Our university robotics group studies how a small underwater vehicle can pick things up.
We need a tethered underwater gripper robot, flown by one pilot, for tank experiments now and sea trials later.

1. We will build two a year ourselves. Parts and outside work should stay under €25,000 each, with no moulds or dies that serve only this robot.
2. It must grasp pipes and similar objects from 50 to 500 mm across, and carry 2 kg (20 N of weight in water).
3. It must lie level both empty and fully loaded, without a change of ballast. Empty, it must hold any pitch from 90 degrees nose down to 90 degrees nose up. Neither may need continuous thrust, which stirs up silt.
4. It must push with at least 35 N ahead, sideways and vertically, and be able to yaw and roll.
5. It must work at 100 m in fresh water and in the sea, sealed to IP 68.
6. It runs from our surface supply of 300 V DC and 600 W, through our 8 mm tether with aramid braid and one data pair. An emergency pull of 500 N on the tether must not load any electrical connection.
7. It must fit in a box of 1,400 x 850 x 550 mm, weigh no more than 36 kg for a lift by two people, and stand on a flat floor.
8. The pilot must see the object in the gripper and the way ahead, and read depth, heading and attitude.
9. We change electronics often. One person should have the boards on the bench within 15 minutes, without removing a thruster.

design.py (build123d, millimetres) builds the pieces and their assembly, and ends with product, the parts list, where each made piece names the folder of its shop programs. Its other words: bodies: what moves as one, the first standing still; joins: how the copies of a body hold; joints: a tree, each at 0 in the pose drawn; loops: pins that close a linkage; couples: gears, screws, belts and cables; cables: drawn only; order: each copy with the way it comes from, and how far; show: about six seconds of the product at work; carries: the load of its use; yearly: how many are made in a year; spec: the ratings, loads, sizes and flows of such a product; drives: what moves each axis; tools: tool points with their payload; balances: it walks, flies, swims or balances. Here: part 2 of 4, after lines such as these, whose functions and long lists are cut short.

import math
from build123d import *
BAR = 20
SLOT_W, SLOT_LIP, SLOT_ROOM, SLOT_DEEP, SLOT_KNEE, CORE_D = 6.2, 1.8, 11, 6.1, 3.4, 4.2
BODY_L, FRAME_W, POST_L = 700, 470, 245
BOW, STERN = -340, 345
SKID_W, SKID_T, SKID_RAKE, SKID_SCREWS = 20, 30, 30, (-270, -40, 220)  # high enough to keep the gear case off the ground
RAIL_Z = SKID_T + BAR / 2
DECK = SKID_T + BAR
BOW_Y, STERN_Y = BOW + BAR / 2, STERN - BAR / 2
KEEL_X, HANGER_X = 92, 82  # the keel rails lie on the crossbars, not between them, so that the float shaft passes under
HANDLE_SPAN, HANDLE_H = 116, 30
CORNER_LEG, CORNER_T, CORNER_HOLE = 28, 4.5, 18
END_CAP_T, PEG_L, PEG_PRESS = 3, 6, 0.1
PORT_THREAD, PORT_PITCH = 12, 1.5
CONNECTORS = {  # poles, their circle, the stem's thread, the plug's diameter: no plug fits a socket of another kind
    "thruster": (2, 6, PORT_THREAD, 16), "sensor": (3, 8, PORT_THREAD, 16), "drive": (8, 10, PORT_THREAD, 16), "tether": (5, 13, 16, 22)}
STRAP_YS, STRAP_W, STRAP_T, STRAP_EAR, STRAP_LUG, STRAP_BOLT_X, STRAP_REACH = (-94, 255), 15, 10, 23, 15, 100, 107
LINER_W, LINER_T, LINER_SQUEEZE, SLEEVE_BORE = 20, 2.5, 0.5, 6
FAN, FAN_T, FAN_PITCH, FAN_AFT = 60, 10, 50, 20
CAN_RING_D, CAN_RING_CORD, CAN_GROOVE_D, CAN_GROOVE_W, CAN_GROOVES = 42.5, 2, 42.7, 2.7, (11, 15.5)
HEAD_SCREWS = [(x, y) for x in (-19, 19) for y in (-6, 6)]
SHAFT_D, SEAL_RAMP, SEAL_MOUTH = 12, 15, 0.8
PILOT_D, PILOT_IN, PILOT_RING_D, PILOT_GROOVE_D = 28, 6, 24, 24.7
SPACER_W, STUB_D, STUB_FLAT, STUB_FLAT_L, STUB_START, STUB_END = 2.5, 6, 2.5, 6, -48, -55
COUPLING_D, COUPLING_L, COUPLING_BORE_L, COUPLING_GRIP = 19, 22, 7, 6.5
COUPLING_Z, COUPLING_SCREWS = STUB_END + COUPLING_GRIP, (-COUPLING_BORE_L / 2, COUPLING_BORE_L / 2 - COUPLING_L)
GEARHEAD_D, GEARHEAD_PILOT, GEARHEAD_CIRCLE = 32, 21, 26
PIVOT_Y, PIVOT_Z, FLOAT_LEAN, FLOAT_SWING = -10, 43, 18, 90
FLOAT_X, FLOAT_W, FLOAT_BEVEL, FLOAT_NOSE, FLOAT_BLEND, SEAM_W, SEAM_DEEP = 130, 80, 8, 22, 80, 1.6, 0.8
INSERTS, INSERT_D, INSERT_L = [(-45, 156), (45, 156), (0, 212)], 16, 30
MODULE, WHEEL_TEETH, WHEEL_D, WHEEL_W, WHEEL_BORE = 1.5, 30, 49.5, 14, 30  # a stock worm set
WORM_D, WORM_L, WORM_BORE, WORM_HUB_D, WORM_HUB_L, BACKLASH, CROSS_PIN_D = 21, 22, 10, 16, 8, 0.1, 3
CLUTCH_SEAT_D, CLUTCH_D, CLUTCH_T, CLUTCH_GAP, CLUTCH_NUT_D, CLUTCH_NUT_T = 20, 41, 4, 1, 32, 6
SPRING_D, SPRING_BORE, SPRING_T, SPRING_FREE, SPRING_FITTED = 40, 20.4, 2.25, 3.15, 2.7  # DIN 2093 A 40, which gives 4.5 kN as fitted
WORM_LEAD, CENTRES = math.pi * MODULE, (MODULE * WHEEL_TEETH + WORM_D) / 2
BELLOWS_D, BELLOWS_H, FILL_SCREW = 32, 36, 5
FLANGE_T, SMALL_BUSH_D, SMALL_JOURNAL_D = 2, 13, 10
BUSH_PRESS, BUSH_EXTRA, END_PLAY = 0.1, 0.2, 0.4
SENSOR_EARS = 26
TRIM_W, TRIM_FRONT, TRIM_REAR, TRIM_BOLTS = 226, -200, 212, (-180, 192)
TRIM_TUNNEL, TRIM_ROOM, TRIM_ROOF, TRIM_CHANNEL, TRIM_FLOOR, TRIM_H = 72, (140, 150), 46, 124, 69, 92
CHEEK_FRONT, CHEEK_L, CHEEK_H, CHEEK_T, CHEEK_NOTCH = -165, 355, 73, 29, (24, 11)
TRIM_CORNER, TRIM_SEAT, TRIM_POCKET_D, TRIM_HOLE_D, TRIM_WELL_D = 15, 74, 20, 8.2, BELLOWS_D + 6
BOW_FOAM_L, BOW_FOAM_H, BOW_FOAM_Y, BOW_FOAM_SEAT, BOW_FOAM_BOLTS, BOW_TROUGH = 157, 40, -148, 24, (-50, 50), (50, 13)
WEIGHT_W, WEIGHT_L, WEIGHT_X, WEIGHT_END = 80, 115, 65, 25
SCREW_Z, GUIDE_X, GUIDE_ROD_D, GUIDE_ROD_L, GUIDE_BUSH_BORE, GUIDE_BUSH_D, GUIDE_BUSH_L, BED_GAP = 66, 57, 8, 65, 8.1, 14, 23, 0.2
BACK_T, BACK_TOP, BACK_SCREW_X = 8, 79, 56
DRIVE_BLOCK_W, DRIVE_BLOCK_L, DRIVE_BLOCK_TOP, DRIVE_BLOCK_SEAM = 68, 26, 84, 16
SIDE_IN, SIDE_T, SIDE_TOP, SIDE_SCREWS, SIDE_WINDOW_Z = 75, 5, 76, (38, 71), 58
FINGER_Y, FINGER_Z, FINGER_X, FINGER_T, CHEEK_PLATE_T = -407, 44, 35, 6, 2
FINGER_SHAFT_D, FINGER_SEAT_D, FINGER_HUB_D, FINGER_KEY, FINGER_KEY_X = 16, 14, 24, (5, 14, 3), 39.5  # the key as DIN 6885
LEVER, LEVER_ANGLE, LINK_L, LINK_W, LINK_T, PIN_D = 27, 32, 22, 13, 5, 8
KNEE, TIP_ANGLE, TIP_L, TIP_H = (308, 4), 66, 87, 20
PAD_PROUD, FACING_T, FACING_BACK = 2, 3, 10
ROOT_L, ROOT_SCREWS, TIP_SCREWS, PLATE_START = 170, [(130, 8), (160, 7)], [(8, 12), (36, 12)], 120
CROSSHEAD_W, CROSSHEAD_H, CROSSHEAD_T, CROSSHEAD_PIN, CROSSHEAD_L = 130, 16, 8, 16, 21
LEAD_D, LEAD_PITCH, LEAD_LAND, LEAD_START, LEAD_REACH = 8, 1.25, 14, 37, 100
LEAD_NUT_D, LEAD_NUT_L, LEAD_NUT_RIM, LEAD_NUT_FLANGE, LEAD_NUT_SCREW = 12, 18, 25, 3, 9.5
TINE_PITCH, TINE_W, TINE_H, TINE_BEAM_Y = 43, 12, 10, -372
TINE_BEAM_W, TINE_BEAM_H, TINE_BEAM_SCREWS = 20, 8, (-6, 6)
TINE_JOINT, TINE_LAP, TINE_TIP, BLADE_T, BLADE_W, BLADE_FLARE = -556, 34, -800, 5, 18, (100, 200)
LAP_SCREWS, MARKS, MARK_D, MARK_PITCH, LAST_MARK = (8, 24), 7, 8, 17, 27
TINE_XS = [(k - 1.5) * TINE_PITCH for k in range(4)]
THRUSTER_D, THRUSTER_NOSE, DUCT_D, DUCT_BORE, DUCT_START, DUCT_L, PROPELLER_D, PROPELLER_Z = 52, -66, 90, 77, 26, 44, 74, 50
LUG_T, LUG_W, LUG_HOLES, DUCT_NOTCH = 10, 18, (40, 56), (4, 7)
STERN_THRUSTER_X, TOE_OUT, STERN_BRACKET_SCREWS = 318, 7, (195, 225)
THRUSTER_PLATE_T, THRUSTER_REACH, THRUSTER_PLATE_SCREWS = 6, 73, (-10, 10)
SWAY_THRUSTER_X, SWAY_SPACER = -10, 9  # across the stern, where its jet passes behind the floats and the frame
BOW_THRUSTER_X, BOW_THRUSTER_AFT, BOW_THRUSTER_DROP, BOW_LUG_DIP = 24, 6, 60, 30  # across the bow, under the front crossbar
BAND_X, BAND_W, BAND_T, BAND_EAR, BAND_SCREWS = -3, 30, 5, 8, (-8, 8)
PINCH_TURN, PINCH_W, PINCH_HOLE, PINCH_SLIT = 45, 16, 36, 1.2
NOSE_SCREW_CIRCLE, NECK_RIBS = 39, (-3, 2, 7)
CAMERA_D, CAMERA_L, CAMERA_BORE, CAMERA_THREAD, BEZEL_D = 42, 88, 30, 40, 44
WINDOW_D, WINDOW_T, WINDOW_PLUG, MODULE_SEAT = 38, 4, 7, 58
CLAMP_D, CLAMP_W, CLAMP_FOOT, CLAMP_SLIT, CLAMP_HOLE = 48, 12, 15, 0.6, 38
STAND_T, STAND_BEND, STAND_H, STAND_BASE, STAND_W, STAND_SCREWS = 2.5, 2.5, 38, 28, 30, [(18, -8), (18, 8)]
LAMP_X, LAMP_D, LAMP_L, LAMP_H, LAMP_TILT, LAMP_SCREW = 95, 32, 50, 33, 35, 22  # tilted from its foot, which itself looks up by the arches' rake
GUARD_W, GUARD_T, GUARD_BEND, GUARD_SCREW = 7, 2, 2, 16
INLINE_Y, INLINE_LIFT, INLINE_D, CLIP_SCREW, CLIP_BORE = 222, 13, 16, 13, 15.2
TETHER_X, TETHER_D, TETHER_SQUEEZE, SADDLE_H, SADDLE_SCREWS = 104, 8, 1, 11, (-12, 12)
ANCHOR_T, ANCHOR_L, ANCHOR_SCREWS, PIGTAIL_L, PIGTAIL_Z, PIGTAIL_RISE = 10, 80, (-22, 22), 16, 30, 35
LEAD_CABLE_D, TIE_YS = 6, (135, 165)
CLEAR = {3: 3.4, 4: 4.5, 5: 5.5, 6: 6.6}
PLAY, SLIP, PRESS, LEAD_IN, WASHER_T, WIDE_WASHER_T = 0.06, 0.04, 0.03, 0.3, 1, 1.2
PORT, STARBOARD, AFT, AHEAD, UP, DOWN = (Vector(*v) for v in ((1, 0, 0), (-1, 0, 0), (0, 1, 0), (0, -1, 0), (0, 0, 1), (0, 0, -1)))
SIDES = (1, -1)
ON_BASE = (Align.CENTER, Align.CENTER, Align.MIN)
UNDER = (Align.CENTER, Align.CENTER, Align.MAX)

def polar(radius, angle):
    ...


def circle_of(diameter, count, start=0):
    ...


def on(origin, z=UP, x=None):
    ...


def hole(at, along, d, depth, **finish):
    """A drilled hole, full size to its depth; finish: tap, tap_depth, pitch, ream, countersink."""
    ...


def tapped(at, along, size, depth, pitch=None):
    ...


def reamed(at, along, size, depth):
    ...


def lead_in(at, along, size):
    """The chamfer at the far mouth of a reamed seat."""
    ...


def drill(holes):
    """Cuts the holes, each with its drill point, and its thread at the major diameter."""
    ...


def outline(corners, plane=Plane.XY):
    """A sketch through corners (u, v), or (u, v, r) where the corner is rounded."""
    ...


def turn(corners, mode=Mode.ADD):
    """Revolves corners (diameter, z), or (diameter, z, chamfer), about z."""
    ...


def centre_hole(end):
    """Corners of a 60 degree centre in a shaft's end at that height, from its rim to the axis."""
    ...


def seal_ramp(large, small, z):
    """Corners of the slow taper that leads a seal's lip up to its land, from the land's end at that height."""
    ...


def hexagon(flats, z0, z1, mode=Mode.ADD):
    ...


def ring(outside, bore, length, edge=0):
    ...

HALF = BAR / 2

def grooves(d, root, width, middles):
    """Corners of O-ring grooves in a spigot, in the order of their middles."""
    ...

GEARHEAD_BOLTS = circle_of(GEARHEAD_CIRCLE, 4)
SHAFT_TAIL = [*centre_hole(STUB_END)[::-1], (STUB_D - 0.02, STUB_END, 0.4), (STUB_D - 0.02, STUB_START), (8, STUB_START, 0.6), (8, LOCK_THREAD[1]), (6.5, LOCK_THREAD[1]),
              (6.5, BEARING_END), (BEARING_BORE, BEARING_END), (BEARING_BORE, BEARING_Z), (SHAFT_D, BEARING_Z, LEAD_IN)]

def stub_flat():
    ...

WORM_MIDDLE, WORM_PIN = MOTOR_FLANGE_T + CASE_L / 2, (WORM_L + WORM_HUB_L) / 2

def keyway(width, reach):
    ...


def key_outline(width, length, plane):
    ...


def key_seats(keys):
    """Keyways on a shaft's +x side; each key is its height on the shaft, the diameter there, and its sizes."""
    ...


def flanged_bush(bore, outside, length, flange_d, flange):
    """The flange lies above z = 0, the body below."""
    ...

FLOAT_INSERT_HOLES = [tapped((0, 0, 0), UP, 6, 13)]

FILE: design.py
def make_float_insert():
    """Its grooves key into the epoxy."""
    d = INSERT_D - 0.2
    with BuildPart() as part:
        turn([(0, 0), (d, 0, 0.3), *grooves(d, d - 3, 3, (9, 16, 23)), (d, INSERT_L - 0.2, 1), (0, INSERT_L - 0.2)])
        drill(FLOAT_INSERT_HOLES)
    return part.part


def make_trim_foam():
    """The floats' rigid PVC foam of 130 kg/m3, which crushes at 30 bar, sealed with epoxy. It is hollowed for cans and gear case below, and for the hull above."""
    with BuildPart() as part:
        with Locations((0, (TRIM_FRONT + TRIM_REAR) / 2)):
            Box(TRIM_W, TRIM_REAR - TRIM_FRONT, TRIM_H, align=ON_BASE)
        fillet(part.edges().filter_by(Axis.Z), TRIM_CORNER)
        with BuildSketch():
            Rectangle(TRIM_TUNNEL, BODY_L)
            with Locations((0, PIVOT_Y)):
                RectangleRounded(*TRIM_ROOM, 10)
        extrude(amount=TRIM_ROOF, mode=Mode.SUBTRACT)
        with Locations((0, 0, TRIM_FLOOR)):
            Box(TRIM_CHANNEL, BODY_L, TRIM_H, align=ON_BASE, mode=Mode.SUBTRACT)
        with Locations((0, PIVOT_Y, TRIM_FLOOR)):
            Hole(TRIM_WELL_D / 2)
        with Locations(*((s * KEEL_X, y, TRIM_H) for s in SIDES for y in TRIM_BOLTS)):
            CounterBoreHole(TRIM_HOLE_D / 2, TRIM_POCKET_D / 2, TRIM_H - TRIM_SEAT)
        with Locations((-KEEL_X, TRIM_BOLTS[0], TRIM_SEAT)):  # one pocket is open to the bow, as the way for the bow camera's lead
            Box(TRIM_POCKET_D, TRIM_BOLTS[0] - TRIM_FRONT, TRIM_H, align=(Align.CENTER, Align.MAX, Align.MIN), mode=Mode.SUBTRACT)
    return part.part


CHEEK_NOTCH_AT = STRAP_YS[0] - CHEEK_FRONT


def make_foam_cheek():
    """The same foam, bonded on beside the hull, where its lift steadies the robot under load. The notch clears the front strap."""
    with BuildPart() as part:
        Box(CHEEK_L, CHEEK_H, CHEEK_T, align=(Align.MIN, Align.CENTER, Align.MIN))
        with Locations((CHEEK_NOTCH_AT, 0, CHEEK_T)):
            Box(CHEEK_NOTCH[0], CHEEK_H, CHEEK_NOTCH[1], align=UNDER, mode=Mode.SUBTRACT)
    return part.part


BOW_FOAM_HOLES = [(s * KEEL_X, y, -BOW_FOAM_H) for s in SIDES for y in BOW_FOAM_BOLTS]


def make_bow_foam():
    """The same foam. It hangs under the keel rails, and lifts the bow under the gripper and its load; the trough clears the gripper's can"""
    with BuildPart() as part:
        Box(TRIM_W, BOW_FOAM_L, BOW_FOAM_H, align=UNDER)
        Box(BOW_TROUGH[0], BOW_FOAM_L, BOW_TROUGH[1], align=UNDER, mode=Mode.SUBTRACT)
        with Locations(*(on(spot, DOWN) for spot in BOW_FOAM_HOLES)):
            CounterBoreHole(TRIM_HOLE_D / 2, TRIM_POCKET_D / 2, BOW_FOAM_H - BOW_FOAM_SEAT)
    return part.part


def foam_sleeve(length):
    """Takes the bolt's load, so that the foam isn't crushed."""
    return ring(TRIM_HOLE_D - 0.2, SLEEVE_BORE, length)


def make_foam_sleeve():
    return foam_sleeve(TRIM_SEAT)


def make_bow_sleeve():
    return foam_sleeve(BOW_FOAM_SEAT)


# ---------------------------------------------------------------- gripper
SHAFT_WAY = 24
DRIVE_BLOCK_HOLES = [hole((x, SCREW_Z + y, DRIVE_BLOCK_L), DOWN, CLEAR[4], DRIVE_BLOCK_L + 1) for x, y in HEAD_SCREWS]


def make_drive_block():
    with BuildPart() as part:
        with Locations((0, DECK)):
            Box(DRIVE_BLOCK_W, DRIVE_BLOCK_TOP - DECK, DRIVE_BLOCK_L, align=(Align.CENTER, Align.MIN, Align.MIN))
        with Locations((0, SCREW_Z, DRIVE_BLOCK_L)):
            CounterBoreHole(SHAFT_WAY / 2, PILOT_D / 2, PILOT_IN)
            Cone(PILOT_D / 2, PILOT_D / 2 + LEAD_IN, LEAD_IN, align=UNDER, mode=Mode.SUBTRACT)
        extrude(outline([(DRIVE_BLOCK_TOP - SEAM_DEEP, DRIVE_BLOCK_SEAM), *((DRIVE_BLOCK_TOP, DRIVE_BLOCK_SEAM + s * SEAM_DEEP) for s in SIDES[::-1])], Plane.YZ),
                DRIVE_BLOCK_W / 2, both=True, mode=Mode.SUBTRACT)
        drill(DRIVE_BLOCK_HOLES)
    return part.part


BACK_PLATE_HOLES = [*(hole((x, SCREW_Z + y, BACK_T), DOWN, CLEAR[4], BACK_T + 1, countersink=9) for x, y in HEAD_SCREWS),
                    *(reamed((s * GUIDE_X, SCREW_Z, BACK_T), DOWN, GUIDE_BUSH_D, BACK_T + 1) for s in SIDES),
                    *(hole((s * BACK_SCREW_X, RAIL_Z, BACK_T), DOWN, CLEAR[5], BACK_T + 1) for s in SIDES),
                    *(tapped((s * SIDE_IN, z, BACK_T / 2), STARBOARD * s, 4, 8.2) for s in SIDES for z in SIDE_SCREWS)]


def make_back_plate():
    with BuildPart() as part:
        with BuildSketch():
            with Locations((0, SKID_T)):
                Rectangle(2 * SIDE_IN, BACK_TOP - SKID_T, align=(Align.CENTER, Align.MIN))
            with Locations((0, SCREW_Z)):
                Circle(6, mode=Mode.SUBTRACT)
        extrude(amount=BACK_T)
        drill(BACK_PLATE_HOLES)
    return part.part


BACK_Y, TINE_BEAM_Z = BOW - BACK_T / 2, SKID_T + TINE_BEAM_H / 2
SIDE_BOLTS = [(BACK_Y, z) for z in SIDE_SCREWS] + [(TINE_BEAM_Y + y, TINE_BEAM_Z) for y in TINE_BEAM_SCREWS]
SIDE_PLATE_HOLES = [reamed((FINGER_Y, FINGER_Z, SIDE_T), DOWN, SMALL_BUSH_D, SIDE_T + 1), lead_in((FINGER_Y, FINGER_Z, 0), UP, SMALL_BUSH_D),
                    *(hole((*spot, SIDE_T), DOWN, CLEAR[4], SIDE_T + 1) for spot in SIDE_BOLTS)]


def make_side_plate():
    nose, heel = FINGER_Y - 14, BOW + 4
    with BuildPart() as part:
        with BuildSketch():
            add(outline([(nose, SKID_T, 5), (BOW - 0.5, SKID_T), (BOW - 0.5, DECK + 0.5), (heel, DECK + 0.5), (heel, SIDE_TOP, 2), (FINGER_Y + 8, SIDE_TOP, 6), (nose, FINGER_Z + 12, 6)]))
            with Locations((TINE_BEAM_Y + 2, SIDE_WINDOW_Z)):
                SlotOverall(30, 14, mode=Mode.SUBTRACT)
        extrude(amount=SIDE_T)
        drill(SIDE_PLATE_HOLES)
    return part.part


def make_small_bush():
    """Acetal, reamed large: pressing and soaking close it by 0.13. The finger shaft's shoulder bears on its flange."""
    return flanged_bush(SMALL_JOURNAL_D + BUSH_EXTRA, SMALL_BUSH_D + BUSH_PRESS, SIDE_T, 18, FLANGE_T)


TINE_BEAM_HOLES = ([tapped((s * SIDE_IN, y, 0), STARBOARD * s, 4, 8.2) for s in SIDES for y in TINE_BEAM_SCREWS]
                   + [tapped((x, 0, -TINE_BEAM_H / 2), UP, 4, TINE_BEAM_H + 2) for x in TINE_XS]
                   + [tapped((0, 0, -TINE_BEAM_H / 2), UP, 5, TINE_BEAM_H + 2)])


def make_tine_beam():
    with BuildPart() as part:
        Box(2 * SIDE_IN, TINE_BEAM_W, TINE_BEAM_H)
        drill(TINE_BEAM_HOLES)
    return part.part


TINE_BAR_HOLES = ([hole((0, y, 0), UP, CLEAR[4], TINE_H + 1, countersink=9) for y in (BOW_Y, TINE_BEAM_Y)]
                  + [tapped((0, TINE_JOINT - y, 0), UP, 3, TINE_H - BLADE_T + 1) for y in LAP_SCREWS])
TINE_BAR_FROM, TINE_BAR_TO = TINE_JOINT - TINE_LAP, BOW + BAR


def make_tine_bar():
    with BuildPart() as part:
        extrude(outline([(TINE_BAR_FROM, 0), (TINE_BAR_TO, 0), (TINE_BAR_TO, TINE_H), (TINE_JOINT, TINE_H), (TINE_JOINT, TINE_H - BLADE_T),
                         (TINE_BAR_FROM, TINE_H - BLADE_T)], Plane.YZ), TINE_W / 2, both=True)
        drill(TINE_BAR_HOLES)
    return part.part


BLADE_L = TINE_JOINT - TINE_TIP
MARK_YS = [LAST_MARK + k * MARK_PITCH - BLADE_L for k in range(MARKS)]
TINE_BLADE_HOLES = [*(hole((0, -y, BLADE_T), DOWN, CLEAR[3], BLADE_T + 1) for y in LAP_SCREWS), *(tapped((0, y, BLADE_T), DOWN, 4, BLADE_T + 2) for y in MARK_YS)]


def blade_outline(heel, tip):
    edge = [(TINE_W / 2, heel), (TINE_W / 2, -BLADE_FLARE[0]), (BLADE_W / 2, -BLADE_FLARE[1]), (BLADE_W / 2, tip, 1.5)]
    return outline([*((-c[0], *c[1:]) for c in edge), *edge[::-1]])


def make_tine_blade():
    with BuildPart() as part:
        extrude(blade_outline(-0.3, -BLADE_L), BLADE_T)
        drill(TINE_BLADE_HOLES)
    return part.part


def make_tine_facing():
    """Rubber, which holds a wet pipe. It is bonded on, and keyed by seven screw heads that lie below its face."""
    with BuildPart() as part:
        with BuildSketch():
            add(blade_outline(-TINE_LAP, FACING_BACK - BLADE_L))
            with Locations(*((0, y) for y in MARK_YS)):
                Circle(MARK_D / 2, mode=Mode.SUBTRACT)
        extrude(amount=FACING_T)
    return part.part


def make_lead_screw():
    """Goes in nose first from the bearings' side; its land is plunge-ground and polished. Its thread runs out on the plain shank, with no relief."""
    with BuildPart() as part:
        turn([*SHAFT_TAIL, *seal_ramp(SHAFT_D, LEAD_D, LEAD_LAND), (LEAD_D, LEAD_REACH, 0.8), *centre_hole(LEAD_REACH)])
        stub_flat()
    return part.part


LEAD_NUT_HOLES = [hole((s * LEAD_NUT_SCREW, 0, LEAD_NUT_FLANGE), DOWN, CLEAR[3], LEAD_NUT_FLANGE + 0.1) for s in SIDES]


def make_lead_nut():
    """Finds its line on the screw before its two screws are tightened, and is changed from the front."""
    with BuildPart() as part:
        add(flanged_bush(LEAD_D, LEAD_NUT_D - BED_GAP, LEAD_NUT_L, LEAD_NUT_RIM, LEAD_NUT_FLANGE))
        drill(LEAD_NUT_HOLES)
    return part.part


CROSSHEAD_BOSS = FINGER_X + FINGER_T
ROD_HOLES = [tapped((s * GUIDE_X, 0, 0), AHEAD, 6, CROSSHEAD_T + 2) for s in SIDES]
CROSSHEAD_HOLES = [hole((0, -CROSSHEAD_L, 0), AFT, LEAD_NUT_D, CROSSHEAD_L + 1, countersink=LEAD_NUT_D + 2 * LEAD_IN),
                   *(tapped((s * LEAD_NUT_SCREW, -CROSSHEAD_L, 0), AFT, 3, 8) for s in SIDES),
                   *(tapped((s * CROSSHEAD_BOSS, -CROSSHEAD_PIN, 0), STARBOARD * s, 5, 8) for s in SIDES)]


def crosshead_outline():
    half = [(CROSSHEAD_W / 2, 0, 1), (CROSSHEAD_W / 2, -CROSSHEAD_T, 1), (CROSSHEAD_BOSS, -CROSSHEAD_T, 2.6), (CROSSHEAD_BOSS, -CROSSHEAD_L, 1)]
    return outline([*((-c[0], *c[1:]) for c in half), *half[::-1]], Plane.XY.offset(-CROSSHEAD_H / 2))


def make_crosshead():
    """The rods' threads and the face that their shoulders seat on are cut in one set-up, so that the rods stand parallel."""
    with BuildPart() as part:
        extrude(crosshead_outline(), CROSSHEAD_H)
        drill(CROSSHEAD_HOLES + ROD_HOLES)
    return part.part


def make_guide_bush():
    """Goes in on its rod, whose head passes the seat, and is bedded in epoxy where rods and lead screw hold it.
    The crosshead meets its flange 1 mm past wide open, the rod's head its tail 0.6 mm past shut."""
    return flanged_bush(GUIDE_BUSH_BORE, GUIDE_BUSH_D - BED_GAP, GUIDE_BUSH_L, GUIDE_BUSH_D + 4, FLANGE_T)


LINK_HOLES = [reamed((x, 0, LINK_T), DOWN, PIN_D, LINK_T + 1) for x in (0, LINK_L)]


def make_link():
    with BuildPart() as part:
        with BuildSketch():
            SlotCenterPoint((LINK_L / 2, 0), (LINK_L, 0), LINK_W)
        extrude(amount=LINK_T)
        drill(LINK_HOLES)
    return part.part


LINK_GAP, LINK_SLEEVE_BORE = 0.5, 5.1
LINK_SLEEVE_L = LINK_T + 2 * LINK_GAP


def make_link_sleeve():
    """An M5 screw clamps it solid; the link runs on it, under the screw's head."""
    return ring(PIN_D - PLAY, LINK_SLEEVE_BORE, LINK_SLEEVE_L)


FINGER_SHOULDER = SIDE_IN - FLANGE_T - END_PLAY
FINGER_KEYS, FINGER_KEYWAY = [(s * FINGER_KEY_X, FINGER_SEAT_D, FINGER_KEY) for s in SIDES], FINGER_SEAT_D / 2 + 2.3


def make_finger_shaft():
    """Each finger meets its key first, and is pressed on up to its shoulder. The keyways lie in one line, and set the fingers in phase."""
    journal, seat, shank = SMALL_JOURNAL_D - PLAY, FINGER_SEAT_D + PRESS, FINGER_SEAT_D - 0.2
    end = [(FINGER_SHAFT_D, FINGER_X, 0.3), (seat, FINGER_X), (seat, FINGER_X + FINGER_T), (shank, FINGER_X + FINGER_T + 1), (shank, FINGER_SHOULDER, 0.2),
           (journal, FINGER_SHOULDER), (journal, SIDE_IN + SIDE_T, 0.4), *centre_hole(SIDE_IN + SIDE_T)]
    with BuildPart() as part:
        turn([*((c[0], -c[1], *c[2:]) for c in end[::-1]), *end])
        key_seats(FINGER_KEYS)
    return part.part


LEVER_PIN, LEVER_BACK = polar(LEVER, LEVER_ANGLE), polar(LINK_W / 2, LEVER_ANGLE + 90)
FINGER_ROOT_HOLES = [reamed((0, 0, FINGER_T), DOWN, FINGER_SEAT_D, FINGER_T + 1), lead_in((0, 0, 0), UP, FINGER_SEAT_D),
                     tapped((*LEVER_PIN, FINGER_T), DOWN, 5, FINGER_T + 2), *(hole((*p, FINGER_T), DOWN, CLEAR[3], FINGER_T + 1) for p in ROOT_SCREWS)]


def root_outline():
    """x runs from the shaft toward the knee, y toward the finger's back."""
    horn = [a + b for a, b in zip(polar(LEVER + 2, LEVER_ANGLE), LEVER_BACK)]
    with BuildSketch() as sketch:
        Circle(FINGER_HUB_D / 2)
        add(outline([LEVER_BACK, (3, -11), (60, -2, 40), (ROOT_L, -2, 2), (ROOT_L, 15, 2), (60, 23, 60), (*horn, 7)]))
    return sketch.sketch


def make_finger_root():
    with BuildPart() as part:
        extrude(root_outline(), FINGER_T)
        drill(FINGER_ROOT_HOLES)
        keyway(FINGER_KEY[0], FINGER_KEYWAY)
    return part.part


def on_tip(along, inward):
    (a, b), (c, d) = polar(along, -TIP_ANGLE), polar(inward, -TIP_ANGLE - 90)
    return KNEE[0] + a + c, KNEE[1] + b + d


FINGER_BOLTS = ROOT_SCREWS + [on_tip(*p) for p in TIP_SCREWS]


HOLLOW_START, HOLLOW_END = (205, -3), (58, 15)


def make_finger_plate():
    """One of the two dark plates between root and tip."""
    with BuildPart() as part:
        with BuildSketch():
            with BuildLine():
                Polyline(HOLLOW_START, (PLATE_START, HOLLOW_START[1]), (PLATE_START, 19), on_tip(-2.5, 5), on_tip(HOLLOW_END[0], 5), on_tip(*HOLLOW_END))
                TangentArc(HOLLOW_START, on_tip(*HOLLOW_END), tangent=(1, 0))
            make_face()
            with Locations(*FINGER_BOLTS):
                Circle(CLEAR[3] / 2, mode=Mode.SUBTRACT)
        extrude(amount=CHEEK_PLATE_T, dir=UP)
    return part.part


TIP_WAIST, TIP_END = 44, 4


def make_finger_pad():
    """Rubber, bonded between the plates and along the tip. It stands proud of their hollow edge, and bears on the pipe."""
    start, end = (HOLLOW_START[0], HOLLOW_START[1] - PAD_PROUD), on_tip(HOLLOW_END[0], HOLLOW_END[1] + PAD_PROUD + 1)
    with BuildPart() as part:
        with BuildSketch():
            with BuildLine():
                Polyline(start, (ROOT_L + 1, start[1]), (ROOT_L + 1, 8), (HOLLOW_START[0], 8), on_tip(0, TIP_H), on_tip(TIP_WAIST, TIP_H), on_tip(TIP_L, TIP_END),
                         on_tip(TIP_L, TIP_END + PAD_PROUD + 1), end)
                TangentArc(start, end, tangent=(1, 0))
            make_face()
        extrude(amount=FINGER_T, dir=UP)
    return part.part


FINGER_TIP_HOLES = [hole((*p, FINGER_T), DOWN, CLEAR[3], FINGER_T + 1) for p in FINGER_BOLTS[2:]]


def make_finger_tip():
    with BuildPart() as part:
        extrude(outline([(*on_tip(0, 0), 2), (*on_tip(-11, TIP_H), 2), on_tip(TIP_WAIST, TIP_H), (*on_tip(TIP_L, TIP_END), 1.5), (*on_tip(TIP_L, 0), 1.5)]), FINGER_T, dir=UP)
        drill(FINGER_TIP_HOLES)
    return part.part


# ---------------------------------------------------------------- brackets and cameras
def plate_holes(screws, lug_bolts):
    return [hole((*spot, THRUSTER_PLATE_T), DOWN, CLEAR[size], THRUSTER_PLATE_T + 1) for size, spots in ((5, screws), (4, lug_bolts)) for spot in spots]


THRUSTER_PLATE_HOLES = plate_holes([(0, y) for y in THRUSTER_PLATE_SCREWS], [(THRUSTER_REACH - r, 0) for r in LUG_HOLES])


def make_thruster_plate():
    reach = THRUSTER_REACH - THRUSTER_D / 2 - 3
    with BuildPart() as part:
        with BuildSketch():
            add(outline([(-HALF, -18, 3), (HALF + 2, -18, 3), (reach, -LUG_W / 2, 3), (reach, LUG_W / 2, 3), (HALF + 2, 18, 3), (-HALF, 18, 3)]))
        extrude(amount=THRUSTER_PLATE_T)
        drill(THRUSTER_PLATE_HOLES)
    return part.part


def make_plate_spacer():
    return ring(12, CLEAR[5], SWAY_SPACER, 0.3)


STERN_LUG_BOLTS = [(STERN_THRUSTER_X - polar(r, TOE_OUT)[0], polar(r - sum(LUG_HOLES) / 2, TOE_OUT)[1]) for r in LUG_HOLES]
STERN_BRACKET_HOLES = plate_holes([(x, 0) for x in STERN_BRACKET_SCREWS], STERN_LUG_BOLTS)


def make_stern_bracket():
    start, end = STERN_BRACKET_SCREWS[0] - HALF, STERN_THRUSTER_X - THRUSTER_D / 2 - 4
    with BuildPart() as part:
        with BuildSketch():
            add(outline([(start, -HALF, 2), (end, -HALF, 2), (end, HALF, 2), (start, HALF, 2)]))
        extrude(amount=THRUSTER_PLATE_T)
        drill(STERN_BRACKET_HOLES)
    return part.part


BAND_R, PINCH_END, EAR_FACE, EAR_TURN = THRUSTER_D / 2 + BAND_T, PINCH_HOLE + 6, HALF - BOW_THRUSTER_AFT, Rot(0, 0, -PINCH_TURN)
THRUSTER_CLAMP_HOLES = [h for z in BAND_SCREWS for h in (
    hole((EAR_TURN * Pos(EAR_FACE + BAND_EAR, BOW_THRUSTER_DROP, z)).position, STARBOARD.rotate(Axis.Z, -PINCH_TURN), CLEAR[5], BAND_EAR + 1),
    tapped((-PINCH_W / 2, PINCH_HOLE, z), PORT, 4, PINCH_W + 2), hole((-PINCH_W / 2, PINCH_HOLE, z), PORT, CLEAR[4], (PINCH_W - PINCH_SLIT) / 2 - 0.3))]


def band_outline():
    """The lug that is pinched points along y; the ear lies on the front crossbar's aft face."""
    ear, top = (EAR_FACE, EAR_FACE + BAND_EAR), BOW_THRUSTER_DROP + 8
    with BuildSketch(Plane.XY.offset(-BAND_W / 2)) as sketch:
        Circle(BAND_R)
        add(outline([(-PINCH_W / 2, 0), (PINCH_W / 2, 0), (PINCH_W / 2, PINCH_END, 1), (-PINCH_W / 2, PINCH_END, 1)]))
        add(EAR_TURN * outline([(ear[0], 0), (ear[1], 0), (ear[1], top, 1), (ear[0], top, 1)]))
        fillet(sketch.vertices().filter_by(lambda v: abs(math.hypot(v.X, v.Y) - BAND_R) < 0.01 and v.Y > HALF), 4.2)
    return sketch.sketch


def make_thruster_clamp():
    """Two screws draw the slit shut round the bow thruster's motor."""
    with BuildPart() as part:
        extrude(band_outline(), BAND_W)
        Hole(THRUSTER_D / 2)
        Box(PINCH_SLIT, PINCH_END, BAND_W, align=(Align.CENTER, Align.MIN, Align.CENTER), mode=Mode.SUBTRACT)
        drill(THRUSTER_CLAMP_HOLES)
    return part.part


CAMERA_FLOOR, CAMERA_THREAD_L = 12, 6
CAMERA_HOUSING_HOLES = [tapped((0, 0, -CAMERA_L), UP, PORT_THREAD, CAMERA_FLOOR + 3, PORT_PITCH), tapped((0, GUARD_SCREW, -CAMERA_L), UP, 3, 5)]


def make_camera_housing():
    relief = -CAMERA_THREAD_L - 2
    with BuildPart() as part:
        turn([(CAMERA_BORE, 0, 0.6), (CAMERA_THREAD, 0, 0.6), (CAMERA_THREAD, -CAMERA_THREAD_L), (CAMERA_THREAD - 1.6, -CAMERA_THREAD_L), (CAMERA_THREAD - 1.6, relief),
              (CAMERA_D, relief), (CAMERA_D, -CAMERA_L, 2), (0, -CAMERA_L), (0, CAMERA_FLOOR - CAMERA_L), (CAMERA_BORE - 4, CAMERA_FLOOR - CAMERA_L),
              (CAMERA_BORE - 4, -MODULE_SEAT), (CAMERA_BORE, -MODULE_SEAT)])
        drill(CAMERA_HOUSING_HOLES)
    return part.part


WINDOW_RING_D, WINDOW_GROOVE_Z = 26.5, -3.4


def make_window():
    plug = CAMERA_BORE - 0.1
    with BuildPart() as part:
        turn([(0, WINDOW_T), (WINDOW_D, WINDOW_T, 0.3), (WINDOW_D, 0), (plug, 0), *grooves(plug, WINDOW_RING_D + 0.2, CAN_GROOVE_W, [WINDOW_GROOVE_Z]),
              (plug, -WINDOW_PLUG, 0.5), (0, -WINDOW_PLUG)])
    return part.part


BEZEL_BACK = -CAMERA_THREAD_L - 1


def make_bezel():
    with BuildPart() as part:
        turn([(CAMERA_BORE, WINDOW_T), (CAMERA_BORE, WINDOW_T + 2.5, 0.8), (BEZEL_D, WINDOW_T + 2.5, 0.8), (BEZEL_D, BEZEL_BACK, 0.3), (CAMERA_THREAD, BEZEL_BACK),
              (CAMERA_THREAD, 0.5), (CAMERA_THREAD + 0.4, 0.5), (CAMERA_THREAD + 0.4, 2.5), (WINDOW_D + 0.4, 2.5), (WINDOW_D + 0.4, WINDOW_T)])
    return part.part


RING_CLAMP_HOLES = [hole((CLAMP_FOOT / 2, -CLAMP_HOLE, 0), STARBOARD, CLEAR[5], CLAMP_FOOT + 1)]
CLAMP_BORE, CLAMP_END = CAMERA_D, CLAMP_HOLE + 7


def clamp_outline():
    with BuildSketch(Plane.XY.offset(-CLAMP_W / 2)) as sketch:
        Circle(CLAMP_D / 2)
        Rectangle(CLAMP_FOOT, CLAMP_END, align=(Align.CENTER, Align.MAX))
        fillet(sketch.vertices().filter_by(lambda v: -CLAMP_D / 2 < v.Y < -CLAMP_D / 4), 3.5)
    return sketch.sketch


def make_ring_clamp():
    """The one screw draws the slit shut, which grips the tube, and then clamps the solid foot at its tilt."""
    with BuildPart() as part:
        extrude(clamp_outline(), CLAMP_W)
        Hole(CLAMP_BORE / 2)
        Box(CLAMP_SLIT, CLAMP_END, CLAMP_W, align=(Align.CENTER, Align.MAX, Align.CENTER), mode=Mode.SUBTRACT)
        drill(RING_CLAMP_HOLES)
    return part.part


GUARD_HEEL, GUARD_BACK, GUARD_TOE = GUARD_SCREW - 4, CLAMP_D / 2 + 0.5, CAMERA_L + WINDOW_T


def make_camera_guard():
    """A bright strip along the top camera's back, screwed to its tail; it fends the tether off the housing."""
    back, outer = GUARD_BACK, GUARD_BEND + GUARD_T
    with BuildPart() as part:
        extrude(outline([(GUARD_HEEL, 0), (GUARD_HEEL, -GUARD_T), (back + GUARD_T, -GUARD_T, outer), (back + GUARD_T, GUARD_TOE), (back, GUARD_TOE), (back, 0, GUARD_BEND)], Plane.YZ),
                GUARD_W / 2, both=True)
        with Locations((0, GUARD_SCREW)):
            Hole(CLEAR[3] / 2)
    return part.part


STAND_EYE, STAND_WAIST = (6, STAND_H), 14


def stand_upright():
    """The upright's outline, as (y, z), from the end of the bend."""
    y, z = STAND_EYE
    foot = STAND_T + STAND_BEND
    return [(-STAND_W / 2, foot), (STAND_W / 2, foot), (STAND_W / 2, z + 8, 7), (y - 7, z + 8, 7), (-STAND_W / 2, STAND_WAIST)]


def make_camera_stand():
    foot = STAND_T + STAND_BEND
    with BuildPart() as part:
        extrude(outline([(0, 0, foot), (STAND_BASE, 0), (STAND_BASE, STAND_T), (STAND_T, STAND_T, STAND_BEND), (STAND_T, foot + 1), (0, foot + 1)], Plane.XZ), STAND_W / 2, both=True)
        extrude(outline(stand_upright(), Plane.YZ), STAND_T)
        with Locations(*STAND_SCREWS):
            Hole(CLEAR[4] / 2)
        with Locations(on((0, *STAND_EYE), PORT)):
            Hole(CLEAR[5] / 2)
    return part.part


CLIP_L, CLIP_BASE = 10, 4.5

def make_connector_clip():
    """Its eye squeezes the connector's rubber body."""
    with BuildPart() as part:
        with BuildSketch(Plane.XZ):
            with Locations((0, INLINE_LIFT)):
                Circle(INLINE_D / 2 + 2.5)
            Rectangle(BAR - 2, INLINE_LIFT, align=(Align.CENTER, Align.MIN))
            with Locations((0, INLINE_LIFT)):
                Circle(CLIP_BORE / 2, mode=Mode.SUBTRACT)
        extrude(amount=CLIP_L / 2, both=True)
        with BuildSketch():
            add(outline([(1 - HALF, 0), (1 - HALF, -CLIP_SCREW - 7, 5), (HALF - 1, -CLIP_SCREW - 7, 5), (HALF - 1, 0)]))
            with Locations((0, -CLIP_SCREW)):
                Circle(CLEAR[5] / 2, mode=Mode.SUBTRACT)
        extrude(amount=CLIP_BASE)
    return part.part


def make_tether_saddle():
    """Holds the slack of the tether's pigtail on the port stern arm; the pull goes into the termination."""
    with BuildPart() as part:
        Box(40, BAR, SADDLE_H, align=ON_BASE)
        fillet(part.edges().filter_by(Axis.Z), 3)
        with BuildSketch(Plane.XZ):
            SlotOverall(2 * (TETHER_D - TETHER_SQUEEZE), TETHER_D, rotation=90)
        extrude(amount=BAR, both=True, mode=Mode.SUBTRACT)
        with Locations(*((x, 0) for x in SADDLE_SCREWS)):
            Hole(CLEAR[5] / 2)
    return part.part


# ---------------------------------------------------------------- bought parts
STANDARD = {"Button": "ISO7380", "Cap": "ISO4762", "Flat": "ISO10642"}
HEADS = {"Button": {3: (5.7, 1.65, 2), 4: (7.6, 2.2, 2.5), 5: (9.5, 2.75, 3), 6: (10.5, 3.3, 4)},
         "Cap": {3: (5.5, 3, 2.5), 4: (7, 4, 3), 5: (8.5, 5, 4)}, "Flat": {4: (8.96, 2.48, 2.5)},
         "Flanged": {5: (11.8, 2.75, 3)}}  # ISO 7380-2: its flange bridges the lips of a profile's slot


def make_screw(kind, size, length):
    d, height, key = HEADS[kind][size]
    head = {"Button": [(size, 0), (d, 0), (d, 0.15 * height), (0.9 * d, 0.4 * height), (0.4 * d, height), (0, height)],
            "Cap": [(size, 0), (d, 0), (d, height, 0.1 * height), (0, height)], "Flat": [(size, -height), (d, 0), (0, 0)],
            "Flanged": [(size, 0), (d, 0), (d, 1), (0.72 * d, 1), (0.35 * d, height), (0, height)]}[kind]
    top = head[-1][1]
    with BuildPart() as part:
        turn([(0, -length), (size, -length, 0.12 * size), *head])
        hexagon(key, top - 0.55 * height, top, Mode.SUBTRACT)
    return part.part


def make_set_screw(size, length):
    with BuildPart() as part:
        turn([(0, -length), (size, -length, 0.12 * size), (size, 0), (0, 0)])
        hexagon(size / 2, -1.9, 0, Mode.SUBTRACT)
    return part.part


NUTS = {3: (5.5, 2.4, 4), 4: (7, 3.2, 5), 5: (8, 4.7, 6.2), 8: (13, 4, 4)}


def make_nut(size):
    flats, height, total = NUTS[size]
    with BuildPart() as part:
        hexagon(flats, 0, height)
        if total > height:
            turn([(0, height), (0.94 * flats, height), (0.8 * flats, total), (0, total)])
        Hole(size / 2)
    return part.part


SLOT_NUT_TOP, SLOT_NUT_FOOT = -0.3, -5


def make_slot_nut(size):
    """A hammer nut for the 6 mm slot, turned across it; the profile's face is z = 0, the slot runs along x."""
    with BuildPart() as part:
        turn([(size, SLOT_NUT_TOP), (6, SLOT_NUT_TOP), (6, -SLOT_LIP), (10.6, -SLOT_LIP), (10.6, 0.1 - SLOT_KNEE), (7.2, SLOT_NUT_FOOT), (size, SLOT_NUT_FOOT)])
        Box(6.05, BAR, BAR, mode=Mode.INTERSECT)
    return part.part


def make_corner_bracket():
    """Its legs lie along +x and +z."""
    with BuildPart() as part:
        extrude(outline([(0, 0), (CORNER_LEG, 0), (CORNER_LEG, CORNER_T), (CORNER_T, CORNER_LEG), (0, CORNER_LEG)], Plane.XZ), HALF - 0.5, both=True)
        with Locations((CORNER_T, 0, CORNER_T)):
            Box(CORNER_LEG, BAR - 6, CORNER_LEG, align=(Align.MIN, Align.CENTER, Align.MIN), mode=Mode.SUBTRACT)
        with Locations((CORNER_HOLE, 0, 0), on((0, 0, CORNER_HOLE), PORT)):
            Hole(CLEAR[5] / 2)
    return part.part


def make_end_cap():
    """Its peg is pressed into a profile's core."""
    with BuildPart() as part:
        Box(BAR, BAR, END_CAP_T, align=ON_BASE)
        fillet(part.edges().filter_by(Axis.Z), 1.5)
        chamfer(part.edges().group_by(Axis.Z)[-1], 0.8)
        turn([(0, 0), (CORE_D + PEG_PRESS, 0), (CORE_D + PEG_PRESS, -PEG_L, 0.5), (0, -PEG_L)])
    return part.part


HANDLE_FOOT = 5


def make_handle():
    half = HANDLE_SPAN / 2
    with BuildPart() as part:
        with BuildSketch(Plane.XZ):
            with BuildLine():
                ThreePointArc((11 - half, HANDLE_FOOT), (0, HANDLE_H), (half - 11, HANDLE_FOOT))
                Polyline((half - 11, HANDLE_FOOT), (half + 9, HANDLE_FOOT), (half + 9, 0), (half - 17, 0))
                ThreePointArc((half - 17, 0), (0, HANDLE_H - 7), (17 - half, 0))
                Polyline((17 - half, 0), (-half - 9, 0), (-half - 9, HANDLE_FOOT), (11 - half, HANDLE_FOOT))
            make_face()
        extrude(amount=8, both=True)
        fillet(part.edges().filter_by(Axis.Z), 4)
        with Locations(*((s * half, 0) for s in SIDES)):
            Hole(CLEAR[5] / 2)
    return part.part


def make_o_ring(bore, cord):
    with BuildPart() as part:
        Torus((bore + cord) / 2, cord / 2)
    return part.part


def make_lip_seal(lip, d, w):
    """Its open side, on z = 0, faces the oil or the water."""
    with BuildPart() as part:
        turn([(d, 0), (d, w), (lip + 1, w), (lip, 2.5), (lip, 1.5), (lip + 2, 0.5), (lip + 3.5, 0.5), (lip + 3.5, w - 2), (d - 3, w - 2), (d - 3, 0)])
    return part.part


def make_disc_spring():
    """As fitted; its rim bears on z = 0."""
    with BuildPart() as part:
        turn([(SPRING_D, 0), (SPRING_D, SPRING_T), (SPRING_BORE, SPRING_FITTED), (SPRING_BORE, SPRING_FITTED - SPRING_T)])
    return part.part


def make_clutch_nut():
    """A KM 4 locknut, turned by a hook spanner."""
    with BuildPart() as part:
        turn([(CLUTCH_SEAT_D, 0), (26, 0), (CLUTCH_NUT_D, 1.7), (CLUTCH_NUT_D, CLUTCH_NUT_T), (CLUTCH_SEAT_D, CLUTCH_NUT_T)])
        with PolarLocations(CLUTCH_NUT_D / 2, 4):
            Box(4, 4, CLUTCH_NUT_T, align=ON_BASE, mode=Mode.SUBTRACT)
    return part.part


def make_dowel(length):
    with BuildPart() as part:
        turn([(0, 0), (CROSS_PIN_D, 0, 0.3), (CROSS_PIN_D, length, 0.3), (0, length)])
    return part.part


def make_guide_rod():
    """An ISO 7379 shoulder screw, ground to f9; its shoulder seats on z = 0."""
    d, top = GUIDE_ROD_D - SLIP, GUIDE_ROD_L + 5.5
    with BuildPart() as part:
        turn([(0, -11), (6, -11, 0.7), (6, -2), (4.6, -2), (4.6, 0), (d, 0, 0.2), (d, GUIDE_ROD_L), (13, GUIDE_ROD_L), (13, top, 0.5), (0, top)])
        hexagon(4, top - 3.3, top, Mode.SUBTRACT)
    return part.part


WORM_TIP, WORM_ROOT = WORM_D + 2 * MODULE, WORM_D - 2.5 * MODULE
WORM_PHASE = (FLOAT_LEAN * WHEEL_TEETH / 360 % 1 - 0.25) * WORM_LEAD
FLANK = math.tan(math.radians(20))


def make_worm():
    """One start, right hand; its lead angle of 4.1 degrees locks itself. A gap faces +x at the height WORM_PHASE."""
    root, rim, end = WORM_ROOT / 2, WORM_TIP / 2 + 0.2, WORM_L / 2
    narrow, wide = ((WORM_LEAD / 2 + BACKLASH) / 2 + (r - WORM_D / 2) * FLANK for r in (root, rim))
    gap = sweep(outline([(root, -narrow), (rim, -wide), (rim, wide), (root, narrow)], Plane.XZ), Helix(WORM_LEAD, WORM_LEAD, root), is_frenet=True)
    with BuildPart() as part:
        turn([(WORM_BORE, -end, 0.4), (WORM_TIP, -end, 1), (WORM_TIP, end, 1), (WORM_HUB_D, end), (WORM_HUB_D, end + WORM_HUB_L, 0.4), (WORM_BORE, end + WORM_HUB_L)])
        with Locations(on((0, 0, WORM_PIN), PORT)):
            Hole(CROSS_PIN_D / 2)
        for k in range(-3, 3):
            add(gap.moved(Pos(0, 0, WORM_PHASE + k * WORM_LEAD)), mode=Mode.SUBTRACT, clean=False)
    return part.part


def wheel_gap(z):
    """The room between two teeth at that height: an involute that moves outward as the throat wraps the worm"""
    pitch, shift = MODULE * WHEEL_TEETH / 2, WORM_TIP / 2 - math.sqrt(WORM_TIP ** 2 / 4 - z ** 2)
    base, root, rim = pitch * math.cos(math.atan(FLANK)), pitch - 1.25 * MODULE + shift, WHEEL_D / 2 + 0.3
    involute = lambda r: math.tan(a := math.acos(min(base / r, 1))) - a
    half = lambda r: math.degrees((WORM_LEAD / 2 + BACKLASH - 2 * shift * FLANK) / (2 * pitch) - involute(pitch) + involute(r))
    middle = 180 / WHEEL_TEETH + math.degrees(z * MODULE / WORM_D / pitch)
    radii = [root + (rim - root) * k / 3 for k in range(4)]
    return outline([polar(r, middle + side * half(r)) for side in (-1, 1) for r in radii[::-side]], Plane.XY.offset(z))


def make_worm_wheel():
    """Throated, so that it meets the worm along a line. A tooth lies on +x in its middle."""
    gap = loft([wheel_gap(k * (WHEEL_W / 2 + 0.2)) for k in (-1, 0, 1)])
    with BuildPart() as part:
        turn([(WHEEL_BORE, -WHEEL_W / 2, LEAD_IN), (WHEEL_D, -WHEEL_W / 2), (WHEEL_D, WHEEL_W / 2), (WHEEL_BORE, WHEEL_W / 2, LEAD_IN)])
        Torus(CENTRES, WORM_D / 2 - MODULE, mode=Mode.SUBTRACT)
        with PolarLocations(0, WHEEL_TEETH):
            add(gap, mode=Mode.SUBTRACT)
    return part.part


WEIGHT_SCREWS = [s * (WEIGHT_L / 2 - WEIGHT_END) for s in SIDES]


def make_weight():
    """A zinc bar anode: ballast, and the frame's protection. It hangs in a profile's slot, on bare metal."""
    with BuildPart() as part:
        Box(WEIGHT_L, WEIGHT_W, BAR, align=UNDER)
        chamfer(part.edges().group_by(Axis.Z)[0], 2)
        with Locations(*((x, 0) for x in WEIGHT_SCREWS)):
            Hole(CLEAR[5] / 2)
    return part.part


def make_key(width, length, _):
    with BuildPart() as part:
        extrude(key_outline(width, length, Plane.XY), width)
    return part.part


MOTOR_SHAFT_OUT, MOTOR_D, MOTOR_L, GEARHEAD_L = 21, 26, 65, {"Float motor": 43, "Finger motor": 36}


def make_gearmotor(name):
    """Gearhead, motor and encoder, behind the face at z = 0."""
    back = -GEARHEAD_L[name]
    with BuildPart() as part:
        turn([(STUB_D + 0.2, 1.5), (GEARHEAD_PILOT - 0.04, 1.5), (GEARHEAD_PILOT - 0.04, 0), (GEARHEAD_D, 0), (GEARHEAD_D, back), (MOTOR_D, back),
              *grooves(MOTOR_D, MOTOR_D - 2, 1, [back - 57]), (MOTOR_D, back - MOTOR_L), (0, back - MOTOR_L), (0, -8), (STUB_D + 0.2, -8)])
        with Locations(*GEARHEAD_BOLTS):
            Hole(1.5, 5.5)
    return part.part


def make_motor_shaft():
    with BuildPart() as part:
        turn([(0, -8), (STUB_D - 0.02, -8), (STUB_D - 0.02, MOTOR_SHAFT_OUT, 0.4), (0, MOTOR_SHAFT_OUT)])
        with Locations((STUB_FLAT, 0, 6)):
            Box(2, STUB_D, MOTOR_SHAFT_OUT, align=(Align.MIN, Align.CENTER, Align.MIN), mode=Mode.SUBTRACT)
    return part.part


def make_coupling():
    """Two hubs with blind bores; the shafts end clear of the disc between them."""
    near, far = -COUPLING_BORE_L, COUPLING_BORE_L - COUPLING_L
    with BuildPart() as part:
        turn([(STUB_D, 0), (COUPLING_D, 0), *grooves(COUPLING_D, COUPLING_D - 3, 1, (near - 1, far + 1)), (COUPLING_D, -COUPLING_L), (STUB_D, -COUPLING_L),
              (STUB_D, far), (0, far), (0, near), (STUB_D, near)])
        with Locations(*(on((COUPLING_D / 2, 0, z), PORT) for z in COUPLING_SCREWS)):
            Hole(2, COUPLING_D / 2)
    return part.part


SENSOR_W, SENSOR_ROTOR_D = 14, 24


def make_angle_sensor():
    with BuildPart() as part:
        with BuildSketch():
            SlotCenterToCenter(2 * SENSOR_EARS, 8)
        extrude(amount=4)
        turn([(0, 0), (40, 0), (40, SENSOR_W, 1), (0, SENSOR_W)])
        Hole(SENSOR_ROTOR_D / 2 + 0.1)
        with Locations(*((s * SENSOR_EARS, 0) for s in SIDES)):
            Hole(CLEAR[3] / 2)
    return part.part


LEAD_WAY = Vector(0.6, 0, -0.8)
THRUSTER_LEAD = Vector(12, 0, THRUSTER_NOSE) + LEAD_WAY * 7


def make_thruster():
    """Motor body with its cable boot, cover screws and ribbed neck, lug, four struts and duct."""
    end = DUCT_START + DUCT_L
    with BuildPart() as part:
        turn([(0, THRUSTER_NOSE), (THRUSTER_D, THRUSTER_NOSE, 3), (THRUSTER_D, THRUSTER_NOSE + 9), (THRUSTER_D - 2, THRUSTER_NOSE + 9), (THRUSTER_D - 2, THRUSTER_NOSE + 10),
              (THRUSTER_D, THRUSTER_NOSE + 10), *grooves(THRUSTER_D, THRUSTER_D - 3, 2, NECK_RIBS), (THRUSTER_D, 10), (THRUSTER_D - 6, 11), (THRUSTER_D - 6, 16),
              (THRUSTER_D - 12, 17), (THRUSTER_D - 12, 23), (26, PROPELLER_Z - 12), (6.2, PROPELLER_Z - 12), (6.2, PROPELLER_Z - 24), (0, PROPELLER_Z - 24)])
        revolve(outline([(DUCT_BORE / 2 + 3, DUCT_START, 1.8), (DUCT_D / 2, DUCT_START, 1.8), (DUCT_D / 2, end - 14, 20), (DUCT_D / 2 - 3, end, 1), (DUCT_BORE / 2 + 1, end, 1),
                         (DUCT_BORE / 2, end - 14, 20), (DUCT_BORE / 2, DUCT_START + 12, 20)], Plane.XZ), Axis.Z)
        for angle in (45, 135, 225, 315):
            extrude(outline([(17, 12), (23, 12), (DUCT_D / 2 - 2, DUCT_START - 1), (DUCT_D / 2 - 2, DUCT_START + 7), (12, DUCT_START + 7)], Plane.XZ.rotated((0, 0, angle))), 2, both=True)
        with Locations((0, 0, end)):
            with PolarLocations(DUCT_BORE / 2 + 3, 4, 45):
                Box(10, *DUCT_NOTCH, align=UNDER, mode=Mode.SUBTRACT)
        with Locations((THRUSTER_D / 2 - 4, 0, 0)):
            Box(LUG_HOLES[1] + 11 - THRUSTER_D / 2, LUG_T, LUG_W, align=(Align.MIN, Align.CENTER, Align.CENTER))
        with Locations(*(on((r, 0, 0), AFT) for r in LUG_HOLES)):
            Hole(CLEAR[4] / 2)
        with Locations(*((x, y, THRUSTER_NOSE) for x, y in circle_of(NOSE_SCREW_CIRCLE, 3, 60))):
            Cylinder(2.75, 2, align=UNDER)
        with Locations((-4, -16, THRUSTER_NOSE)):
            Cylinder(5, 10, align=UNDER)
            with Locations((0, 0, -14)):
                Sphere(8)
        with Locations(on(THRUSTER_LEAD, -LEAD_WAY)):
            Cone(4, 5, 12, align=ON_BASE)
    return part.part


PROPELLER_PITCH = 60


def blade_section(side, radius, chord):
    slope = math.degrees(math.atan(PROPELLER_PITCH / (2 * math.pi * radius)))
    corners = [polar(chord / 2, slope), polar(1.2, slope + 90), polar(chord / 2, slope + 180), polar(1.2, slope + 270)]
    return outline(corners, Plane((side * radius, 0, 0), AFT * side, PORT * side))


def make_propeller():
    with BuildPart() as part:
        turn([(0, -24), (6, -24), (6, -11), (22, -11), (22, 8), (12, 18), (0, 20)])
        for s in SIDES:
            loft([blade_section(s, radius, chord) for radius, chord in ((7, 14), (24, 28), (PROPELLER_D / 2 - 2, 20))], ruled=True)
    return part.part


PORT_STEM, GLAND_L, SOCKET_L, PLUG_L, BOOT_L = 14, 26, 22, 48, 32
GLAND_NOSE = [(12, 15), (14, 15), (14, GLAND_L, 1.5)]


def port_fitting(corners, bore=0, size=PORT_THREAD):
    """A stem of 1.5 pitch below z = 0 and a hexagon that holds its face O-ring, with these corners above."""
    with BuildPart() as part:
        turn([(bore, -PORT_STEM), (size, -PORT_STEM, 0.8), (size, 6), *corners, (bore, corners[-1][1])])
        with BuildSketch():
            RegularPolygon(size / 2 + 2, 6, major_radius=False)
            Circle(size / 2 - 1, mode=Mode.SUBTRACT)
        extrude(amount=6)
    return part.part


def make_gland():
    return port_fitting(GLAND_NOSE, 6.4)


def make_booted_gland():
    return port_fitting([(22, 6), (22, 16), (11, BOOT_L)], 6.4)


def make_vent_plug():
    return port_fitting([(13, 6), (13, 12, 1)])


def make_compensator():
    """A rubber bellows on the gear case, which keeps its oil at the water's pressure. The bleed screw in its lid is the highest point of the oil."""
    return port_fitting([(BELLOWS_D, 6), *grooves(BELLOWS_D, BELLOWS_D - 8, 3, (11, 17, 23, 29)), (BELLOWS_D, BELLOWS_H, 2), (7, BELLOWS_H), (7, BELLOWS_H + 3, 0.6)])


CONTACT_D, CONTACT_L, PLUG_BODY, SLEEVE_START, SLEEVE_THREAD = 2, 8, 24, 10, 2


def make_socket(kind):
    """Its nose is threaded for the locking sleeve."""
    poles, circle, size, plug = CONNECTORS[kind]
    body = port_fitting([(plug + SLEEVE_THREAD, 6), (plug + SLEEVE_THREAD, SOCKET_L, 0.6)], size=size)
    with BuildPart() as part:
        add(body)
        with Locations(*((x, y, SOCKET_L) for x, y in circle_of(circle, poles))):
            Cylinder(CONTACT_D / 2, CONTACT_L, align=ON_BASE)
    return part.part


def make_plug(kind):
    poles, circle, _, d = CONNECTORS[kind]
    with BuildPart() as part:
        turn([(0, 0), (d, 0), (d, PLUG_BODY), (d - 5, PLUG_BODY), (d - 8, PLUG_L), (0, PLUG_L)])
        with Locations(*circle_of(circle, poles)):
            Cylinder(CONTACT_D / 2, CONTACT_L + 1, align=ON_BASE, mode=Mode.SUBTRACT)
    return part.part


SLEEVE_D, SLEEVE_L, SLEEVE_END, RED_SLEEVE_END, INLINE_L = 24, 38, 51, 80, 78


def make_locking_sleeve(kind, end=SLEEVE_END):
    """Screws onto the socket, and bears on the plug's shoulder."""
    plug, shoulder = CONNECTORS[kind][3], SOCKET_L + PLUG_BODY
    nose, outside = plug + SLEEVE_THREAD, plug + SLEEVE_D - INLINE_D
    with BuildPart() as part:
        turn([(nose, SLEEVE_START), (outside, SLEEVE_START, 1), (outside, end, 1.5), (plug - 4.6, end), (plug - 4.6, shoulder), (plug + 0.4, shoulder),
              (plug + 0.4, SOCKET_L + 2), (nose, SOCKET_L + 2)])
    return part.part


PIGTAIL_WAY = Vector(*polar(1, -PIGTAIL_RISE))
PIGTAIL = on(PIGTAIL_WAY * PIGTAIL_L + UP * PIGTAIL_Z, PIGTAIL_WAY)


def make_tether_termination():
    """The tether's aramid braid is potted into its barrel, behind a bend boot; the cores leave by the pigtail, clear of the screws."""
    with BuildPart() as part:
        Box(2 * ANCHOR_SCREWS[1] + 14, BAR, ANCHOR_T, align=ON_BASE)
        fillet(part.edges().filter_by(Axis.Z), 5)
        turn([(0, 0), (16, 0), (16, 45), (TETHER_D + 2, ANCHOR_L), (0, ANCHOR_L)])
        with Locations(PIGTAIL):
            Cylinder(TETHER_D / 2 + 2, PIGTAIL_L, align=UNDER)
        with Locations(*((x, 0) for x in ANCHOR_SCREWS)):
            Hole(CLEAR[5] / 2)
    return part.part


def make_inline_connector():
    with BuildPart() as part:
        turn([(0, -CLIP_L / 2), (INLINE_D, -CLIP_L / 2, 1.5), (INLINE_D, 50), (9, INLINE_L), (0, INLINE_L)])
    return part.part


def make_camera_module():
    with BuildPart() as part:
        turn([(0, -MODULE_SEAT), (CAMERA_BORE - 0.1, -MODULE_SEAT), (CAMERA_BORE - 0.1, -18), (16, -18), (16, -WINDOW_PLUG - 1), (12, -WINDOW_PLUG - 1), (0, -WINDOW_PLUG - 3)])
    return part.part


LAMP_BODY = on((0, 0, LAMP_H), Vector(0, *polar(1, 180 + LAMP_TILT)))


def make_lamp():
    """Its foot lies on the front crossbar, with a screw on either side of the body."""
    with BuildPart() as part:
        Box(2 * LAMP_SCREW + 14, BAR - 2, CORNER_T, align=ON_BASE)
        Box(LAMP_D / 2, BAR - 2, LAMP_H, align=ON_BASE)
        with Locations(LAMP_BODY):
            Cylinder(LAMP_D / 2, LAMP_L)
            with Locations((0, 0, LAMP_L / 2)):
                Cylinder(LAMP_D / 2 - 3, 2, align=UNDER, mode=Mode.SUBTRACT)
        with Locations(*((s * LAMP_SCREW, 0) for s in SIDES)):
            Hole(CLEAR[5] / 2)
    return part.part


def make_depth_gauge():
    """The water reaches its cell through the hole in its nose."""
    with BuildPart() as part:
        add(port_fitting(GLAND_NOSE))
        with Locations((0, 0, GLAND_L)):
            Hole(2, 4)
    return part.part


FAN_SCREWS = [(s * FAN_PITCH / 2, t * FAN_PITCH / 2) for s in SIDES for t in SIDES]


def make_fan():
    with BuildPart() as part:
        with BuildSketch():
            RectangleRounded(FAN, FAN, 4)
            Circle(FAN / 2 - 1.5, mode=Mode.SUBTRACT)
            Circle(13)
            with PolarLocations(FAN / 3, 7):
                Rectangle(FAN / 3 - 1, 5)
            with Locations(*FAN_SCREWS):
                Circle(CLEAR[3] / 2, mode=Mode.SUBTRACT)
        extrude(amount=FAN_T)
    return part.part


EARTH_LUG_L, EARTH_BARREL_D = 17, 4.5


def make_earth_lug():
    with BuildPart() as part:
        with BuildSketch():
            Circle(4.3)
            Rectangle(EARTH_BARREL_D - 1, EARTH_LUG_L - 4, align=(Align.CENTER, Align.MIN))
            Circle(2.15, mode=Mode.SUBTRACT)
        extrude(amount=WASHER_T)
        with Locations(on((0, EARTH_LUG_L, EARTH_BARREL_D / 2 + 0.2), AFT)):
            Cylinder(EARTH_BARREL_D / 2, 9, align=UNDER)
    return part.part


def make_cable_tie():
    """Round a profile and the lead that runs under it."""
    r = LEAD_CABLE_D / 2
    room = [(HALF, HALF), (-HALF, HALF), (-HALF, -HALF), (-r / 2, -HALF - 2 * r), (r / 2, -HALF - 2 * r), (HALF, -HALF)]
    with BuildPart() as part:
        with BuildSketch():
            offset(outline(room), 1)
            with Locations((HALF + 2.5, 0)):
                RectangleRounded(4, 6, 1)
            add(outline(room), mode=Mode.SUBTRACT)
        extrude(amount=2.4, both=True)
    return part.part
